Subject: Clutch slave cylinder for a small car

Hello,

We supply independent garages and need a replacement hydraulic clutch slave cylinder. It bolts outside the gearbox and pushes the release fork. We expect to sell 50,000 a year in a market that buys on price, so it must be cheap.

The fork needs at least 900 N from 3 MPa, and at least 13 mm of travel from the master cylinder's 5 cm³. Disc wear moves its rest position up to 13 mm toward the cylinder, and its arc tilts the push up to 3° each way. Please keep 10 N on it throughout the stroke, against rattle. Allow for DOT 3 or DOT 4 fluid, -40 to +120 °C, road salt, 300,000 strokes and a 10 MPa proof test with the output held.

The car fixes these points:
- A level gearbox face has two M8 threads 36 mm apart, in line with the push. The push runs 17.5 mm above the face and 26 mm beside the bolts.
- With a new disc, the fork's pocket is 60 mm ahead of the front bolt. It takes a rounded end of 6 mm radius.
- The 4.75 mm pipe has an M10 x 1 nut and a DIN 74234 F flare. It meets us 24 mm behind the rear bolt, 11 mm outboard and 27.5 mm up, sloping 23° and turned 17° rearward.
- Two brackets need M8 threads. One is upright, 22 mm inboard of the front bolt and 49 mm up. The other is 25 mm behind the rear bolt, 5.5 mm inboard and 43.5 mm up, leaning 30° outward and turned 26° forward.

Garages bleed from above, on the side away from the bolts, with an 8 mm spanner and a 5 mm hose. No air pocket may spoil the pedal.

With the output extended, it must fit within 165 x 70 x 80 mm and weigh under 650 g. Nothing may fall out in the post, and dirt must stay out.

Regards,
Purchasing

**Design reasoning**

Positions along the bore are x, counted from its closed end toward the fork. The bolts are at x = 25.5 and 61.5.

**1. A bore caught between force and travel**

- 900 N at 3 MPa needs at least 300 mm². 13 mm from 5 cm³ allows at most 385 mm².
- A 3/4 inch bore (285 mm²) gives only 855 N. A 7/8 inch bore (388 mm²) moves only 12.9 mm.
- I take 13/16 inch, 20.64 mm: 335 mm², 1,004 N and 14.9 mm.

**2. Room for a disc that wears**

- Travel and wear together need 14.9 + 13 = 27.9 mm. The piston gets 33 mm between its stops.
- I pack the unit with the rod 11 mm further out than its rest position on a new clutch, where the boot is relaxed. The fitter pushes it in. From the packed position the piston can go 26 mm in and 7 mm out, and in the box the spring may carry it out to the circlip.
- The inner stop is a 15 mm spigot on the piston, which meets the bore's floor. The spring, with about ten coils of 1.1 mm wire, is not yet solid there.
- The seal's lip never goes deeper than x = 24.5. The honed bore starts at x = 15, so the lip stays clear of the drillings.

**3. Light pressure on the fork**

- A spring behind the piston takes up slack. It is spring steel, 1.1 mm wire, 16 mm across, with 8 active coils and a free length of 60 mm.
- Its rate is 81,500 x 1.1⁴ / (8 x 14.9³ x 8) = 0.56 N/mm.
- It gives 16.9 N at rest with a new disc, but only 8.5 N with the pedal down.
- With the pedal down the fluid pushes too. Against 5 N of seal drag, the missing 6.5 N take 6.5 / 335 = 0.019 MPa, and the clutch presses back on the fork with far more than that.
- At rest the spring is alone, and 5 N of seal drag leave the fork 11.9 N. A spring of 48.5 mm free length would leave it 5.4 N. The 1.9 N to spare cover a spring that is 10% weak.
- At the inner stop the spring is 15 mm long and pushes with 25 N. The wire's shear stress is then 800 MPa, under half of its tensile strength of about 1,900 MPa.
- At the outer stop it still pushes with 6.8 N and can keep the boot stretched in its box. The stretched boot's grip on the rod has to be tested.

**4. A seal that a weak spring can move**

- An O-ring relies on constant squeeze, which drags even without pressure. I choose an EPDM lip seal, which fluid pressure spreads against the bore. EPDM also suits DOT 3 and DOT 4.
- Its lip is 21.5 mm across when free, 0.43 mm a side over the bore. I estimate 3 to 5 N of drag, to be tested.

**5. Following the fork's arc**

- A rod fixed to the piston cannot work. At 3° its tip must move 70 x sin 3° = 3.7 mm sideways, and the piston has 0.07 mm of play.
- So the rod has a 9.8 mm ball in a 10 mm socket and can tilt 5°. With the piston fully in, the 7.5 mm shank then reaches 7.2 mm from the axis at the circlip, whose ears start at 7.4 mm. At the 3° asked for it reaches 5.8 mm.
- The ball's centre lies inside the 12 mm guiding skirt. The side load at 3°, about 52 N, therefore does not act beyond the guide.
- The piston is aluminium 6061-T6, anodised. The rod is 23MnB4 steel, hardened and zinc plated.

**6. An iron body on two offset bolts**

- An aluminium body would be about 60% lighter, but the mass limit does not require it. Cast iron gives a bore that can be honed and used bare, and sand casting keeps the tooling simple.
- The barrel is 29 mm across. At 10 MPa the hoop stress is 10 x (14.5² + 10.32²) / (14.5² - 10.32²) = 31 MPa. At the 22 mm run-out it is 37 MPa.
- The push passes 26 mm beside the bolts. Each bolt takes 500 N along the push and 1,000 x 26 / 36 = 722 N across it, or 880 N together. At a friction of 0.15 that needs about 6 kN of clamp, plus about 0.5 kN for the tilting moment. M8 can give this.
- In the proof test, with the output held, the push is 3,350 N and the same sum asks for about 21 kN. An M8 bolt of class 8.8 gives only about 17 kN. Class 10.9 bolts or a fixture that takes the push are needed, and the buyer has still to say which bolts the car has.
- The feet stand 3 mm below the barrel, which keeps it off the gearbox.

**7. Getting the air out**

- Fluid enters and air leaves through 3 mm drillings at the closed end. Both open into the run-out.
- The bleed drilling's upper edge is 10.5 mm above the axis, just over the honed bore's crown at 10.3 mm. Air under that crown can reach it.
- An upright bleed screw over the drilling's mouth would stand 18 mm from the rear bracket's screw, seen from above. I lean it 34° forward and away from the bolts, which makes this 36 mm at the port faces.
- The M7 x 1 screw shuts with a 90° cone on the rim of the drilling. It needs no washer.

**8. One boot for dirt, air and the post**

- A shoulder inside the boot's collar could hold the piston in and save a part. But it gives way if someone presses the pedal with the unit off the fork, and the piston can then shoot out. So a circlip in the bore stops the piston, 3 mm beyond the working stroke. Its room comes from the short piston skirt, as a longer barrel would crowd the boot's folds.
- At 10 MPa the piston would press on the circlip with 3,350 N. The groove's shoulder, 42 mm², then bears 80 MPa, which iron stands; the circlip itself is to be tested at that load. The groove's inner side slopes, so that the seal's lip slides past it.
- The boot snaps into grooves on body and rod without clamps. A 1.5 mm breather faces downward, so that folding the boot does not force air past the seal.

**How each piece is made at 50,000 a year**

- Body: sand cast solid, parted through the axis, with draft on its walls and a web under the bleed tower. The block and inlet overhang the parting and need a small core. Feet, ports and seats are machined, then the bore and its circlip groove are turned and the bore is honed. Paint is masked off the machined faces.
- Piston: turned from bar, with lands and groove in one chucking, then anodised.
- Seal: compression moulded and parted at the heel, so no flash lies on the lips.
- Spring: coiled with closed ends.
- Rod: both ends headed from wire, groove rolled, hardened and plated.
- Boot: injection moulded on a mandrel and stripped with air.
- Bleed screw: headed, thread rolled, drilled, hardened and plated.
- Bought: a circlip for a 13/16 inch bore, an EPDM dust cap for the nipple and an LDPE plug for the inlet.

**Order of assembly**

1. Wash the body and tighten the bleed screw on its seat.
2. Stretch the seal into the piston's groove, lips toward the spigot.
3. Clip the spring onto the spigot, wet the parts with brake fluid and push them in, spring first.
4. Hold the piston in and spring the circlip into its groove.
5. Pull the boot's small end into the rod's groove.
6. Grease the ball, seat it and snap the collar onto the body, breather down.
7. Test for leaks, then fit cap and plug.

**Check against the brief**

- Force, 900 N: 1,004 N before friction. Seal friction under pressure is to be tested.
- Travel, 13 mm: met, 14.9 mm.
- Wear, 13 mm: met, 15 mm to the floor. I estimate that the boot's folds touch over the last 2 mm.
- Tilt, 3°: met, as the shank then stays 1.6 mm clear of the circlip's ears with the piston fully in. At 5° only 0.2 mm is left. With a worn disc the tilted rod can touch the boot's inner folds, so rubbing there is to be tested.
- 10 N throughout the stroke: not shown yet. With the estimated seal drag of up to 5 N, 16.9 - 5 = 11.9 N reach the fork at rest with a new disc, but only 10.2 N if the spring is 10% weak. The drag is to be tested, and above 5.2 N the spring must be made stronger. With the pedal down the spring gives only 8.5 N, but the fluid adds the rest.
- Proof, 10 MPa: the barrel's stress is 37 MPa at its thinnest pressurised wall; the whole unit is to be tested, once the bolts or fixture for it are settled.
- 300,000 strokes, temperature and salt: to be tested.
- Gearbox, fork, pipe and bracket interfaces: met as drawn. The bolts are 36 mm apart, with the push 17.5 mm up and 26 mm beside them. The rod's tip, of 6 mm radius, rests 59.9 mm ahead of the front bolt, and the M10 x 1 port and both M8 seats have the brief's places and angles.
- Bleeding: the spanner and hose fit. A pocket about 0.5 mm deep remains at the run-out's crown; its effect on the pedal is to be tested.
- Size, 165 x 70 x 80 mm: met, about 148 x 59 x 72 mm with the rod at its outer stop.
- Mass, 650 g: about 560 g, to be weighed.
- Holding together and keeping dirt out: the circlip holds the piston, the boot holds the rod and keeps dirt out, and the cap and plug close the ports; a post test is needed. The circlip also stops the piston under pressure off the car, which is to be tested at 10 MPa.
- Cheap: not costed. Three catalogue parts and a body without inserts help.

**Open points**

- Two tests hold up the release: the circlip under 3,350 N, as a mechanic can be hurt if it fails, and the seal's drag, as more than 6.9 N, or 5.2 N with a 10% weak spring, would miss the 10 N.
- The boot's grip on the rod, stretched by the spring, is to be tested before the unit goes by post.
- The buyer has to say which bolts the car has, as the proof test needs class 10.9 or a fixture that takes the push.

design.py (build123d, millimetres) builds the pieces and their assembly, and ends with product, the parts list, where each made piece names the folder of its shop programs.

FILE: design.py
"""Clutch slave cylinder, as sold: rod extended, cap and plug on. The bore lies along X, with x = 0 at its closed end."""
import functools
import math

from build123d import *


def tan(angle):
    return math.tan(math.radians(angle))


def point(d):
    """The length of a drill's point."""
    return d / 2 / tan(POINT / 2)


def leaning(at, lean, toward):
    """A plane whose normal leans from the upright, toward a bearing that is counted from +X."""
    return Plane(Pos(at) * Rot(Z=toward) * Rot(Y=lean))


# Casting, parted at z = 0
DRAFT, END_DRAFT, STOCK, CAST_EDGE = 1.5, 3, 1.5, 1.5
BARREL_D, BARREL_EDGE, MOUTH_X = 29, 3, 82
STUB_D, STUB_L, STUB_EDGE, CENTRE_D, CENTRE_DEPTH = 11.5, 6.5, 1, 4, 4
CENTRE_WAY = (90, 180)
CENTRE = leaning((-STUB_L, 0, 0), *CENTRE_WAY)
SEAM_H, SEAM_R, SEAM_GAP = 0.15, 1.2, (22, 29)
LUG_D, LUG_Y, LUG_TOP, BOLT_HOLE = 18, 26, 10, 9  # clearance for M8, ISO 273
LUG_XS = (25.5, 61.5)
PAD_Z, PAD_Y, GUSSET_SLOPE, GUSSET_R = -17.5, 16, 40, 4  # mounting face, clear of barrel and boot
WEB_X, WEB_Y, WEB_R = 5, 21, 3.5  # between the inlet and the first lug
BOSS, BOSS_D = leaning((61.5, 4, 31.5), 0, 0), 16
TOWER_LEAN, TOWER_TOWARD, TOWER_W, TOWER_L, TOWER_R, TOWER_DRAFT = 34, -35, 16, 18, 7.5, 1.2
BLEED = leaning((26, -5.5, 37.5), TOWER_LEAN, TOWER_TOWARD)
BRACKET_LEAN, BRACKET_TOWARD = 30, 64
BRACKET = leaning((0.5, 20.5, 26), BRACKET_LEAN, BRACKET_TOWARD)
INLET_LEAN, INLET_TOWARD, INLET_D, INLET_L, INLET_EDGE = 67, 107, 16.5, 36, 2
INLET = leaning((1.5, 37, 10), INLET_LEAN, INLET_TOWARD)
BLOCK_FRONT = leaning(BRACKET.origin, 70, -120).offset(8)
BLOCK_SIDE = leaning(BRACKET.origin, 90 - DRAFT, -22).offset(7.5)
BLOCK_BACK = leaning((0, 32, 0), 80, 90)
BLOCK_END = leaning((-9, 0, 0), 90 - DRAFT, 180)
BLOCK_R, BLOCK_END_R, SOLE_R = 7, 4, 2.5
SOLE = [(-10, -SOLE_R), (22, -SOLE_R, 10), (45, 25)]
BLOCK_BLEND, INLET_BLEND, STUB_BLEND, LUG_BLEND, BOSS_BLEND, TOWER_BLEND = 4, 3.5, 2, 2.5, 3, 2.5

# Bore of 13/16 inch, and the seat of the boot
BORE_D, FLOOR_X, LEAD_L, LEAD_ANGLE = 20.64, 6.5, 2, 20
RELIEF_D, RELIEF_X, HONED_X = 22, 13, 15  # run-out for the hone; it also leads the air under the bore's crown to the bleed passage
DISH_D = 17  # the floor is dished at 45 degrees and centres the spring's foot
DISH_X = FLOOR_X + (RELIEF_D - DISH_D) / 2
GROOVE_X, GROOVE_W, GROOVE_D, LIP_D = 77.5, 2.5, 24, 26
CIRCLIP_X, CIRCLIP_D, CIRCLIP_T, CIRCLIP_W, CIRCLIP_PLAY = 74.5, 21.9, 1.07, 2.2, 0.1  # stops the piston, also under pressure off the car
EAR_W, EAR_H, EAR_GAP, EAR_HOLE = 3, 4, 5, 1.6
CHAMFER = 0.4

# Tapped holes: diameter, pitch, depth of full thread, the tap's lead in pitches, depth of the tap drill
POINT, SINK = 118, 0.2
M8 = (8, 1.25, 10, 2.5, 15)
M10X1 = (10, 1, 7.5, 2, 11)  # port for a 4.75 mm brake pipe with the flare DIN 74234 F
M7X1 = (7, 1, 11, 2.5, 15)
UNDERCUT_D, UNDERCUT_W = 10.3, M10X1[-1] - M10X1[2]  # the inlet's thread runs out into it, so that the pipe's nut reaches the flare
PASSAGE_D, INLET_PASSAGE, BLEED_PASSAGE = 3, 33, 39

# Piston, from the tip of its spigot
PISTON_D, PISTON_L = BORE_D - 0.07, 35
SPIGOT_D, SPIGOT_L, SPIGOT_LEAD = 13, 15, 1
CLIP_D, CLIP_L, CLIP_RAMP = 14, 1.5, 2  # the spring's end coil is pushed onto this collar
LAND_D, LAND_L, LAND_LEAD = 19.5, 2.5, 1.5
GLAND_D, GLAND_W, SOCKET_D, SOCKET_DEPTH = 14, 5.5, 10, 10
SKIRT_Z = SPIGOT_L + LAND_L + GLAND_W
TRAVEL, STROKE, WEAR = 26, 15, 15  # from where it is drawn to the floor; one push of the pedal; kept for the disc's wear
PISTON_X = FLOOR_X + TRAVEL

# Lip seal and spring
SEAL_L, SEAL_HEEL, SEAL_HEEL_D, SEAL_EDGE, SEAL_LIP, SEAL_LIP_D = 5, 2.4, 20.2, 0.3, 1, 21.5
HEEL_GRIP, LIP_GRIP = 0.2, 0.45  # a side, on the piston
SPRING_WIRE, SPRING_D, SPRING_COILS = 1.1, 16, 8
SPRING_FREE = 60  # 17 N at rest on a new clutch, of which the seal's drag may take 5 N; 7 N at the circlip
SPRING_L = TRAVEL + SPIGOT_L

# Pushrod, from the centre of its ball
ROD_D, ROD_L, TIP_CROWN, TIP_EDGE = 7.5, 70, 6, 1.5
BALL_D, NECK_D, NECK_W, ROD_TILT = SOCKET_D - 0.2, 6, 3.5, 5  # at that tilt, with the piston fully in, the shank clears the circlip's ears by about 1 mm
BALL_X = PISTON_X + PISTON_L - SOCKET_DEPTH + BALL_D / 2

# Boot, from the back of its collar
BOOT_L, COLLAR_D, COLLAR_L, COLLAR_EDGE, RIB_ZS, RIB_GAP = 47.5, 33, 8.5, 3, (1.5, 4), 0.5
FOLDS, FOLD_D, FOLD_Z, FOLD_PITCH, FOLD_SLOPE, FOLD_R = 3, 30, 16, 12, 60, 1.3
BOOT_WALL, CUFF_D, BEAD_GRIP, CUFF_GRIP, VENT_D = 1.2, 10.5, 0.5, 0.3, 1.5
BEAD_LEAD, SHOULDER_D, SHOULDER_Z = 1, 17.5, 5  # the collar's shoulder overlaps the mouth of the bore
FLASH_H, FLASH_W = 0.12, 0.3
NECK_Z = GROOVE_X + BOOT_L - NECK_W - BALL_X
OVERTRAVEL = CIRCLIP_X - PISTON_X - PISTON_L  # from where the piston is drawn to the circlip

# Bleed screw and plug, from the face of their port, and cap, from the top of the hexagon
HEX_AF, HEX_Z, HEX_TOP, HEX_BEVEL, HEX_TURN = 8, 6, 10, 0.5, 10
THREAD_TOP, RUN_OUT, SHANK_D, BLEED_TORQUE = 3, 0.7, 6.3, 8
THREAD_END, NOSE_D, TIP_D, CROSS_D, CROSS_Z, AXIAL_D = -10, 5.4, 2, 1.5, -12.4, 3
NIPPLE_D, NIPPLE_NECK_D, NIPPLE_TIP_D, NIPPLE_Z, NIPPLE_BEAD, NIPPLE_TOP = 6, 4.8, 4.5, 12.5, 1, 16.5  # for a 5 mm hose
SEAT_Z = -M7X1[-1] - point(M7X1[0] - M7X1[1]) + point(PASSAGE_D)  # the rim of the passage, which the 90 degree cone bites
CAP_RIM_D, CAP_RIM_H, CAP_D, CAP_TOP_D, CAP_H, CAP_EDGE = 11.5, 2.5, 10, 8, 8.5, 2
CAP_MOUTH_D, CAP_LIP_D, CAP_LIP_ZS, CAP_GRIP = 7, 5, (1.2, 2.2), 0.1
PLUG_HEAD_D, PLUG_HEAD_H = 12.5, 2.5
PLUG_D, PLUG_L, PLUG_WALL = 7.6, 7, 0.8
FIN_D, FIN_T, FIN_ZS = 9.4, 0.3, (-5, -3)  # thin fins that bend past the crests of the M10 x 1 thread, 9 across

AXIS_Z = -PAD_Z
ABOVE = (Align.CENTER, Align.CENTER, Align.MIN)
ALONG_BORE = Rot(Y=90)


def outline(corners):
    """A face through corners (u, v), or (u, v, radius) where they are rounded."""
    with BuildSketch() as sketch:
        Polygon(*[corner[:2] for corner in corners], align=None)
        for u, v, *radius in corners:
            if radius:
                fillet(sketch.vertices().sort_by_distance((u, v, 0))[0], radius[0])
    return sketch.face()


def revolved(corners):
    """A round solid about Z from corners (r, z)."""
    with BuildPart() as solid:
        with BuildSketch(Plane.XZ):
            add(outline(corners))
        revolve(axis=Axis.Z)
    return solid.part


def tap_drill(d, pitch):
    return math.ceil((d - pitch) * 10) / 10


def drilled(d, depth):
    return revolved([(0, 0), (d / 2, 0), (d / 2, -depth), (0, -depth - point(d))])


def tapped(d, pitch, thread, lead, depth):
    core = tap_drill(d, pitch)
    return revolved([(0, 1), (d / 2 + SINK + 1, 1), (d / 2, -SINK), (d / 2, -thread), (core / 2, -thread - lead * pitch),
                     (core / 2, -depth), (0, -depth - point(core))])


def barrel():
    """Cast solid; both ends are slightly coned for draft."""
    r, end = BARREL_D / 2, MOUTH_X + STOCK
    slope = r * tan(END_DRAFT)
    return ALONG_BORE * Rot(Z=120) * revolved([(0, 0), (r, slope, BARREL_EDGE), (r, end), (0, end + slope)])


def stub():
    """Carries the centre hole on the closed end."""
    r = STUB_D / 2
    return ALONG_BORE * Rot(Z=120) * revolved([(0, -STUB_L), (r, -STUB_L + r * tan(END_DRAFT), STUB_EDGE), (r + 0.3, FLOOR_X - 2), (0, FLOOR_X - 2)])


def block():
    """The block over the closed end: flat walls with rounded corners under a slanted seat for the pipe bracket, down to just below the parting."""
    with BuildPart() as part:
        with Locations((0, 15, -5)):
            Box(60, 60, 60, align=ABOVE)
        for wall in (BLOCK_FRONT, BLOCK_SIDE, BLOCK_BACK, BRACKET.offset(STOCK)):
            split(bisect_by=wall, keep=Keep.BOTTOM)
        fillet(part.faces().filter_by(BLOCK_SIDE).edges().filter_by(lambda e: abs((e % 0).Z) > 0.8), BLOCK_R)
        split(bisect_by=BLOCK_END, keep=Keep.BOTTOM)
        fillet(part.faces().filter_by(BLOCK_END).edges().filter_by(lambda e: abs((e % 0.5).Z) > 0.6), BLOCK_END_R)
        with BuildSketch(Plane.YZ):
            add(outline([*SOLE, (45, -10), (-10, -10)]))
        extrude(amount=30, both=True, mode=Mode.SUBTRACT)
        fillet(part.edges(Select.NEW), SOLE_R)
    return part.part


def lugs():
    """Both mounting lugs, drafted both ways from the parting; a gusset leads from each foot up to the barrel."""
    foot = PAD_Z - STOCK
    with BuildPart() as part:
        with BuildSketch() as plan:
            with Locations((WEB_X, 0)):
                Rectangle(LUG_XS[0] - WEB_X, WEB_Y, align=Align.MIN)
            with Locations([(x, 0) for x in LUG_XS]):
                Rectangle(LUG_D, LUG_Y, align=(Align.CENTER, Align.MIN))
                with Locations((0, LUG_Y)):
                    Circle(LUG_D / 2)
            fillet(plan.vertices().filter_by_position(Axis.Y, WEB_Y, WEB_Y), WEB_R)
        extrude(amount=LUG_TOP, taper=DRAFT)
        extrude([-face for face in plan.faces()], -foot, taper=DRAFT)
        with BuildSketch(Plane.YZ):
            add(outline([(-1, foot + (PAD_Y + 1) * tan(GUSSET_SLOPE)), (PAD_Y, foot, GUSSET_R), (45, foot), (45, foot - 5), (-1, foot - 5)]))
        extrude(amount=MOUTH_X, mode=Mode.SUBTRACT)
        walls = part.faces().filter_by(lambda f: abs(f.normal_at().Z) < 0.5)
        fillet((part.faces() - walls).edges().filter_by(lambda e: e.center().Y > 1 and e in walls.edges()), CAST_EDGE)
    return part.part


def boss():
    r, height = BOSS_D / 2, BOSS.origin.Z
    return BOSS * revolved([(0, STOCK), (r - STOCK * tan(DRAFT), STOCK), (r + height * tan(DRAFT), -height), (0, -height)])


def tower():
    """The bleed screw's tower; its overhanging side falls straight to the barrel, so that the pattern draws."""
    x, y, z = BLEED.origin
    run, rise = TOWER_L / 2 * math.cos(math.radians(TOWER_LEAN)), TOWER_L / 2 * math.sin(math.radians(TOWER_LEAN))
    with BuildPart() as part:
        with BuildSketch(Plane.XZ):
            Polygon((-run, z + rise), (-run - (z + rise) * tan(TOWER_LEAN), 0),
                    (run + (z - rise) * tan(TOWER_DRAFT), 0), (run, z - rise), align=None)
        extrude(amount=TOWER_W / 2 + z * tan(TOWER_DRAFT), both=True)
        draft(part.faces().filter_by(Axis.Y), Plane.XY, TOWER_DRAFT)
        fillet(part.edges().filter_by(lambda e: abs((e % 0).Z) > 0.7), TOWER_R)
        fillet(part.faces().sort_by(Axis.Z)[-1].edges(), CAST_EDGE)
    with BuildPart() as placed:
        add(Pos(x, y, 0) * Rot(Z=TOWER_TOWARD) * part.part)
        split(bisect_by=Plane.YZ.offset(1))
    return placed.part


def inlet():
    r = INLET_D / 2
    return INLET * revolved([(0, 0), (r, 0, INLET_EDGE), (r, -INLET_L, r - 1), (0, -INLET_L)])


def seam():
    """What is left of the flash along the parting; it is ground off at the tower's foot."""
    sunk = SEAM_R - SEAM_H
    r, s = BARREL_D / 2 - sunk, STUB_D / 2 - sunk
    (start, end), fade = SEAM_GAP, 2 * SEAM_H
    runs = ([(STUB_EDGE - STUB_L, -s), (0.3 + sunk, -s - 0.3), (0.7 + sunk, -r), (start - 3, -r), (start, fade - r)],
            [(end, fade - r), (end + 3, -r), (MOUTH_X, -r)])
    with BuildPart() as part:
        for run in runs:
            with BuildLine() as path:
                FilletPolyline(run, radius=BARREL_EDGE - sunk)
            with BuildSketch(Plane(path.wire() @ 0, z_dir=path.wire() % 0)):
                Circle(SEAM_R)
            sweep()
    return part.part


@functools.cache
def casting():
    """The body as it leaves the sand, with stock on the faces that are machined."""
    with BuildPart() as part:
        add(barrel())
        for feature, blend in ((block, BLOCK_BLEND), (inlet, INLET_BLEND), (stub, STUB_BLEND),
                               (lugs, LUG_BLEND), (boss, BOSS_BLEND), (tower, TOWER_BLEND)):
            add(feature())
            fillet(part.edges(Select.NEW), blend)
        add(seam())
    return part.part


def make_body():
    bore, groove, lip, lip_x = BORE_D / 2, GROOVE_D / 2, LIP_D / 2, GROOVE_X + GROOVE_W
    clip, clip_x, clip_end = CIRCLIP_D / 2, CIRCLIP_X - CIRCLIP_PLAY, CIRCLIP_X + CIRCLIP_T
    with BuildPart() as body:
        add(casting())
        # Bore with its dished floor, its run-out and its lead-in for the seal, mouth, and groove for the boot
        add(ALONG_BORE * revolved([
            (0, FLOOR_X), (DISH_D / 2, FLOOR_X), (RELIEF_D / 2, DISH_X), (RELIEF_D / 2, RELIEF_X), (bore, HONED_X),
            # The circlip's groove slopes on its inner side, so that the seal's lip slides past it
            (bore, clip_x - (clip - bore) / tan(LEAD_ANGLE)), (clip, clip_x), (clip, clip_end), (bore, clip_end),
            (bore, MOUTH_X - LEAD_L), (bore + LEAD_L * tan(LEAD_ANGLE), MOUTH_X),
            (lip - CHAMFER, MOUTH_X), (lip, MOUTH_X - CHAMFER), (lip, lip_x), (groove, lip_x), (groove, GROOVE_X),
            (BARREL_D, GROOVE_X), (BARREL_D, MOUTH_X + 5), (0, MOUTH_X + 5)]), mode=Mode.SUBTRACT)
        # Mounting face and bolt holes
        split(bisect_by=Plane.XY.offset(PAD_Z))
        with Locations([(x, LUG_Y, 0) for x in LUG_XS]):
            Cylinder(BOLT_HOLE / 2, 2 * BARREL_D, mode=Mode.SUBTRACT)
        # Faced and tapped seats for brackets
        for seat in (BOSS, BRACKET):
            with Locations(seat):
                Cylinder(BOSS_D, 2 * STOCK, align=ABOVE, mode=Mode.SUBTRACT)
                add(tapped(*M8), mode=Mode.SUBTRACT)
        # Ports, each with a cone seat and a passage to the closed end of the bore
        for port, thread, depth in ((INLET, M10X1, INLET_PASSAGE), (BLEED, M7X1, BLEED_PASSAGE)):
            with Locations(port):
                add(tapped(*thread), mode=Mode.SUBTRACT)
                add(drilled(PASSAGE_D, depth), mode=Mode.SUBTRACT)
        with Locations(INLET.offset(-M10X1[-1])):
            Cylinder(UNDERCUT_D / 2, UNDERCUT_W, align=ABOVE, mode=Mode.SUBTRACT)
        with Locations(CENTRE):
            add(drilled(CENTRE_D, CENTRE_DEPTH), mode=Mode.SUBTRACT)
    return body.part


def make_piston():
    r, land, gland, spigot, socket, c = PISTON_D / 2, LAND_D / 2, GLAND_D / 2, SPIGOT_D / 2, SOCKET_D / 2, CHAMFER
    with BuildPart() as piston:
        add(revolved([(0, 0), (spigot - SPIGOT_LEAD, 0), (spigot, SPIGOT_LEAD), (spigot, SPIGOT_L - CLIP_L - CLIP_RAMP),
                      (CLIP_D / 2, SPIGOT_L - CLIP_L), (CLIP_D / 2, SPIGOT_L), (land - LAND_LEAD, SPIGOT_L), (land, SPIGOT_L + LAND_LEAD),
                      (land, SPIGOT_L + LAND_L), (gland, SPIGOT_L + LAND_L), (gland, SKIRT_Z), (r, SKIRT_Z),
                      (r, PISTON_L - c), (r - c, PISTON_L), (0, PISTON_L)]))
        with Locations((0, 0, PISTON_L - SOCKET_DEPTH + socket)):
            Sphere(socket, mode=Mode.SUBTRACT)
            Cylinder(socket, SOCKET_DEPTH, align=ABOVE, mode=Mode.SUBTRACT)
        chamfer(piston.faces().sort_by(Axis.Z)[-1].edges().sort_by(SortBy.RADIUS)[0], c)
    return piston.part


def make_seal():
    """Drawn free: its bore and both lips stand into what they seal on. The heel is at z = 0."""
    inner, heel, inner_lip, outer_lip = GLAND_D / 2 - HEEL_GRIP, SEAL_HEEL_D / 2, GLAND_D / 2 - LIP_GRIP, SEAL_LIP_D / 2
    middle, edge = (inner + heel) / 2, SEAL_EDGE
    with BuildPart() as seal:
        add(revolved([(inner, 0, edge), (heel, 0, edge), (heel, -SEAL_HEEL),
                      (outer_lip, edge - SEAL_L), (outer_lip - edge, -SEAL_L), (outer_lip - SEAL_LIP, -SEAL_L),
                      (middle + 0.4, -SEAL_HEEL, 0.4), (middle - 0.4, -SEAL_HEEL, 0.4),
                      (inner_lip + SEAL_LIP, -SEAL_L), (inner_lip + edge, -SEAL_L), (inner_lip, edge - SEAL_L), (inner, -SEAL_HEEL)]))
    return seal.part


def make_spring():
    with BuildPart() as spring:
        Cylinder(SPRING_D / 2, SPRING_L, align=ABOVE)
        Cylinder(SPRING_D / 2 - SPRING_WIRE, SPRING_L, align=ABOVE, mode=Mode.SUBTRACT)
    return spring.part


def make_pushrod():
    """A ball for the piston, a neck for the boot and a crowned tip for the release fork."""
    r, neck = ROD_D / 2, NECK_D / 2
    rim = ROD_L - TIP_CROWN + math.sqrt(TIP_CROWN ** 2 - r ** 2)
    with BuildPart() as rod:
        with BuildSketch(Plane.XZ) as section:
            with BuildLine():
                Polyline((0, ROD_L), (0, 0), (r, 0), (r, NECK_Z), (neck, NECK_Z), (neck, NECK_Z + NECK_W), (r, NECK_Z + NECK_W), (r, rim))
                RadiusArc((0, ROD_L), (r, rim), TIP_CROWN)
            make_face()
            fillet(section.vertices().sort_by_distance((r, rim, 0))[0], TIP_EDGE)
        revolve(axis=Axis.Z)
        Sphere(BALL_D / 2)
        fillet(rod.edges(Select.NEW), 1)
    return rod.part


def folds(side):
    """The corners of the bellows' outer (1) or inner (-1) skin, from the first root to the cuff."""
    half, secant = side * BOOT_WALL / 2, math.hypot(1, tan(FOLD_SLOPE))
    crest = (FOLD_D - BOOT_WALL) / 2 + FOLD_R * (secant - 1) + half * secant
    root = crest - FOLD_PITCH / 2 * tan(FOLD_SLOPE)
    corners = [corner for k in range(FOLDS) for corner in
               ((root, FOLD_Z + (k - 0.5) * FOLD_PITCH, FOLD_R - half), (crest, FOLD_Z + k * FOLD_PITCH, FOLD_R + half))]
    return [*corners, (CUFF_D / 2, corners[-1][1] + (crest - CUFF_D / 2) / tan(FOLD_SLOPE), 0.4)]


def boot_skins():
    """The outer and the inner skin, each from the collar to the cuff."""
    r, bead, lip, cuff, neck = COLLAR_D / 2, GROOVE_D / 2 - BEAD_GRIP, LIP_D / 2, CUFF_D / 2, NECK_D / 2 - CUFF_GRIP
    ribs = [corner for z in RIB_ZS for corner in ((r, z - RIB_GAP / 2), (r - RIB_GAP * 0.7, z), (r, z + RIB_GAP / 2))]
    outer = [(r, 0, 0.6), *ribs, (r, COLLAR_L - 0.5, COLLAR_EDGE), (cuff + 4, COLLAR_L + 0.5, 2), *folds(1), (cuff, BOOT_L, 0.4)]
    inner = [(bead + BEAD_LEAD, 0), (bead, BEAD_LEAD), (bead, GROOVE_W), (lip, GROOVE_W), (lip, SHOULDER_Z), (SHOULDER_D / 2, SHOULDER_Z),
             (SHOULDER_D / 2, COLLAR_L - 0.7, 1), *folds(-1), (cuff - 0.5, BOOT_L - NECK_W), (neck, BOOT_L - NECK_W), (neck, BOOT_L)]
    return outer, inner


def make_boot():
    outer, inner = boot_skins()
    section = outer + inner[::-1]
    with BuildPart() as boot:
        add(revolved(section))
        with BuildSketch(Plane.XZ):  # the mould's seam, along top and bottom
            add(Pos(FLASH_H, 0) * outline(section))
            mirror(about=Plane.YZ)
        extrude(amount=FLASH_W / 2, both=True)
        with Locations(Plane((0, 0, FOLD_Z), z_dir=(1, 0, 0))):  # breather, facing down
            Cylinder(VENT_D / 2, FOLD_D, align=ABOVE, mode=Mode.SUBTRACT)
    return boot.part

def make_bleed_screw():
    """Its cone shuts the seat; once it is lifted, air passes the nose into the cross hole and out of the nipple."""
    r, nose, shank, neck, bead, flat = M7X1[0] / 2, NOSE_D / 2, SHANK_D / 2, NIPPLE_NECK_D / 2, NIPPLE_D / 2, HEX_AF / 2
    corner, apex = flat + HEX_BEVEL / tan(30), SEAT_Z - PASSAGE_D / 2
    with BuildPart() as screw:
        add(revolved([(0, apex + TIP_D / 2), (TIP_D / 2, apex + TIP_D / 2), (nose, apex + nose), (nose, THREAD_END - r + nose),
                      (r, THREAD_END), (r, THREAD_TOP - RUN_OUT), (shank, THREAD_TOP), (shank, HEX_Z),
                      (flat, HEX_Z), (corner, HEX_Z + HEX_BEVEL), (corner, HEX_TOP - HEX_BEVEL), (flat, HEX_TOP),
                      (neck, HEX_TOP), (neck, NIPPLE_Z), (bead, NIPPLE_Z), (bead, NIPPLE_Z + NIPPLE_BEAD),
                      (NIPPLE_TIP_D / 2, NIPPLE_TOP), (0, NIPPLE_TOP)]))
        with BuildSketch():
            RegularPolygon(flat, 6, major_radius=False)
        extrude(amount=NIPPLE_TOP, both=True, mode=Mode.INTERSECT)
        with Locations((0, 0, NIPPLE_TOP)):
            add(drilled(AXIAL_D, NIPPLE_TOP - CROSS_Z), mode=Mode.SUBTRACT)
        with Locations(leaning((0, -nose, CROSS_Z), 90, -90)):
            add(drilled(CROSS_D, nose), mode=Mode.SUBTRACT)
    return screw.part

def make_circlip():
    """Drawn as it sits in its groove; the gap between its ears lets it close to pass the bore."""
    r = CIRCLIP_D / 2
    with BuildPart() as circlip:
        with BuildSketch():
            Circle(r)
            Circle(r - CIRCLIP_W, mode=Mode.SUBTRACT)
            with Locations((0, EAR_H - r)):
                Rectangle(EAR_GAP + 2 * EAR_W, EAR_H / 2, align=(Align.CENTER, Align.MAX))
            with Locations((0, -r)):
                Rectangle(EAR_GAP, 3 * EAR_H, mode=Mode.SUBTRACT)
            with Locations([(side * (EAR_GAP + EAR_W) / 2, 0.6 * EAR_H - r) for side in (-1, 1)]):
                Circle(EAR_HOLE / 2, mode=Mode.SUBTRACT)
        extrude(amount=CIRCLIP_T)
    return circlip.part


def make_bleed_cap():
    """A wide mouth leads its short lip over the nipple's bead, which its wall then grips."""
    rim, lip, room, bead = CAP_RIM_D / 2, CAP_LIP_D / 2, NIPPLE_D / 2 - CAP_GRIP, NIPPLE_Z - HEX_TOP
    ceiling = NIPPLE_TOP - HEX_TOP + 0.2
    outer = [(rim - 0.3, 0), (rim - 0.3, 0.6), (rim, 0.6, 0.29), (rim, CAP_RIM_H, 0.7), (CAP_D / 2, CAP_RIM_H), (CAP_TOP_D / 2, CAP_H, CAP_EDGE), (0, CAP_H)]
    inner = [(CAP_MOUTH_D / 2, 0), *[(lip, z) for z in CAP_LIP_ZS], (room, bead), (room, bead + NIPPLE_BEAD),
             (NIPPLE_TIP_D / 2 + 0.3, ceiling, 0.5), (0, ceiling)]
    with BuildPart() as cap:
        add(revolved(outer + inner[::-1]))
    return cap.part


def make_port_plug():
    r, head, hollow = PLUG_D / 2, PLUG_HEAD_D / 2, PLUG_D / 2 - PLUG_WALL
    fins = [corner for z in FIN_ZS for corner in ((r, z - FIN_T), (FIN_D / 2, z - FIN_T / 2), (FIN_D / 2, z), (r, z))]
    with BuildPart() as plug:
        add(revolved([(0, -PLUG_L), (r - 0.1, -PLUG_L, 0.5), *fins, (r, 0), (head, 0), (head - 0.05, PLUG_HEAD_H, 0.5),
                      (hollow + 0.1, PLUG_HEAD_H, 0.5), (hollow - 0.1, PLUG_WALL - PLUG_L, 0.5), (0, PLUG_WALL - PLUG_L)]))
    return plug.part


if __name__ == "__main__":
    frame = Pos(0, 0, AXIS_Z)
    bleed, port = frame * BLEED.location, frame * INLET.location

    def on_axis(x):
        return Pos(x, 0, AXIS_Z) * ALONG_BORE

    assembly = Compound(children=[
        frame * make_body(),  # Body-1
        on_axis(FLOOR_X) * make_spring(),  # Spring-1
        on_axis(PISTON_X) * make_piston(),  # Piston-1
        on_axis(PISTON_X + SKIRT_Z) * make_seal(),  # Piston seal-1
        on_axis(BALL_X) * make_pushrod(),  # Pushrod-1
        on_axis(GROOVE_X) * make_boot(),  # Boot-1
        bleed * Rot(Z=HEX_TURN) * make_bleed_screw(),  # Bleed screw-1
        on_axis(CIRCLIP_X) * make_circlip(),  # Circlip-1
        bleed * Pos(0, 0, HEX_TOP) * make_bleed_cap(),  # Bleed cap-1
        port * make_port_plug(),  # Port plug-1
    ])

    def at(place, z=0):
        return list((place * Pos(0, 0, z)).position)

    out, bleed_way, port_way = [1, 0, 0], list(BLEED.z_dir), list(INLET.z_dir)
    engaged = WEAR - TRAVEL
    product = {
        "name": "Clutch slave cylinder",
        "yearly": 50000,
        "pieces": {
            # The bore, the threads and the machined faces are masked and stay bare iron
            "Body": {"folder": "body", "material": "cast iron", "finish": "#6b8a5a paint",
                     "threads": [{"male": False, "d": d, "pitch": pitch, "from": at(seat.location), "to": at(seat.location, -depth)}
                                 for seat, (d, pitch, depth, *_) in ((BLEED, M7X1), (INLET, M10X1), (BOSS, M8), (BRACKET, M8))]},
            "Spring": {"folder": "spring", "material": "spring steel", "finish": "steel"},
            "Piston": {"folder": "piston", "material": "aluminium 6061-T6", "finish": "aluminium"},
            "Piston seal": {"folder": "piston_seal", "material": "rubber EPDM", "finish": "black rubber"},
            "Pushrod": {"folder": "pushrod", "material": "bolt steel 23MnB4", "finish": "zinc steel"},
            "Boot": {"folder": "boot", "material": "rubber EPDM", "finish": "black rubber"},
            "Bleed screw": {"folder": "bleed_screw", "material": "bolt steel 23MnB4", "finish": "zinc steel",
                            "threads": [{"male": True, "d": 7, "pitch": 1, "from": [0, 0, THREAD_TOP], "to": [0, 0, THREAD_END]}]},
            "Circlip": {"bought": "circlip for a 13/16 inch bore, spring steel", "material": "spring steel", "finish": "steel"},
            "Bleed cap": {"bought": "dust cap for a 6 mm bleed nipple, EPDM", "material": "rubber EPDM", "finish": "black rubber"},
            "Port plug": {"bought": "finned shipping plug for an M10 x 1 port, LDPE", "material": "LDPE", "finish": "black plastic"},
        },
        "bodies": {"frame": ["Body-1", "Circlip-1"], "piston": ["Piston-1", "Piston seal-1"], "rod": ["Pushrod-1"],
                   "bleeder": ["Bleed screw-1"], "cap": ["Bleed cap-1"], "plug": ["Port plug-1"]},
        # Rubber stretched into grooves: the seal, and both beads of the boot; the circlip springs into its own
        "joins": [["Piston seal-1", "Piston-1", "snap"], ["Circlip-1", "Body-1", "snap"], ["Boot-1", "Body-1", "snap"], ["Boot-1", "Pushrod-1", "snap"]],
        "joints": [
            {"name": "stroke", "type": "slide", "on": "frame", "moves": "piston", "at": at(on_axis(BALL_X)), "axis": out, "range": [-TRAVEL, OVERTRAVEL]},
            {"name": "rock", "type": "ball", "on": "piston", "moves": "rod", "at": at(on_axis(BALL_X)), "axis": out, "range": [-ROD_TILT, ROD_TILT]},
            {"name": "bleed", "type": "screw", "on": "frame", "moves": "bleeder", "at": at(bleed), "axis": bleed_way, "pitch": M7X1[1], "range": [0, 360 * (1 - THREAD_END)], "comes_out": True},
            {"name": "uncap", "type": "slide", "on": "bleeder", "moves": "cap", "at": at(bleed, HEX_TOP), "axis": bleed_way, "range": [0, 2 * CAP_H], "loose": True,
             "holds_by": ["Bleed cap-1", "Bleed screw-1"]},
            {"name": "unplug", "type": "slide", "on": "frame", "moves": "plug", "at": at(port), "axis": port_way, "range": [0, 2 * PLUG_L], "loose": True,
             "holds_by": ["Port plug-1", "Body-1"]},
        ],
        # The circlip keeps the piston in, also against pressure off the car
        "stops": [{"joint": "stroke", "at": -TRAVEL, "between": ["Piston-1", "Body-1"]},
                  {"joint": "stroke", "at": OVERTRAVEL, "between": ["Piston-1", "Circlip-1"]},
                  {"joint": "bleed", "at": 0, "between": ["Bleed screw-1", "Body-1"]}],
        "springs": [{"copy": "Spring-1", "from": ["frame", at(on_axis(FLOOR_X))], "to": ["piston", at(on_axis(FLOOR_X), SPRING_L)]}],
        # The boot's collar stays on the body, and its bellows folds with the rod
        "slings": [["Boot-1", "frame", "rod"]],
        "order": [
            {"put": ["Body-1"]},
            {"put": ["Bleed screw-1"], "from": bleed_way, "travel": 20},
            {"group": "piston", "steps": [{"put": ["Piston-1"]}, {"put": ["Piston seal-1"], "from": [-1, 0, 0], "travel": 30},
                                          {"put": ["Spring-1"], "from": [-1, 0, 0], "travel": 20}]},
            {"put": ["@piston"], "from": out, "travel": 85},
            {"put": ["Circlip-1"], "from": out, "travel": 20},
            {"group": "rod", "steps": [{"put": ["Pushrod-1"]}, {"put": ["Boot-1"], "from": out, "travel": 60}]},
            {"put": ["@rod"], "from": out, "travel": 40},
            {"put": ["Bleed cap-1"], "from": bleed_way, "travel": 12},
            {"put": ["Port plug-1"], "from": port_way, "travel": 16},
        ],
        "show": [{"move": {"unplug": 2 * PLUG_L, "uncap": 2 * CAP_H}, "seconds": 0.6}, {"move": {"stroke": engaged}, "seconds": 0.8},
                 {"move": {"bleed": 270}, "seconds": 0.6}, {"move": {"bleed": 0}, "seconds": 0.6}, {"move": {"uncap": 0}, "seconds": 0.4},
                 *[{"move": {"stroke": engaged + STROKE, "rock.tilt": 2}, "seconds": 0.8}, {"move": {"stroke": engaged, "rock.tilt": 0}, "seconds": 0.8}] * 2,
                 {"move": {"stroke": 0}, "seconds": 0.6}],
        "stands": False, "mounted": ["Body-1"], "part_of": "car gearbox",
        "spec": {
            "grams": 560,
            "mates": [["Body-1", "M10x1"], ["Body-1", "M8"], ["Body-1", f"holes {LUG_XS[1] - LUG_XS[0]:g}"]],
            "work": [{"drive": "stroke", "by": "fluid", "out": "stroke", "travel": STROKE, "newtons": 1000}],
            "loads": [{"in": "Body-1", "bar": 100}, {"joint": "bleed", "newton_metres": BLEED_TORQUE},
                      {"on": "Pushrod-1", "newtons": 1000, "way": [-1, 0, 0], "at": at(on_axis(BALL_X), ROD_L)}],
            "flows": [{"of": "brake fluid", "bar": 30, "in": at(port, -M10X1[-1] - 4), "out": at(bleed, NIPPLE_TOP - 2),
                       "open": {"bleed": 360}, "shut": {"bleed": 0}, "bore": 1.5}],
        },
    }
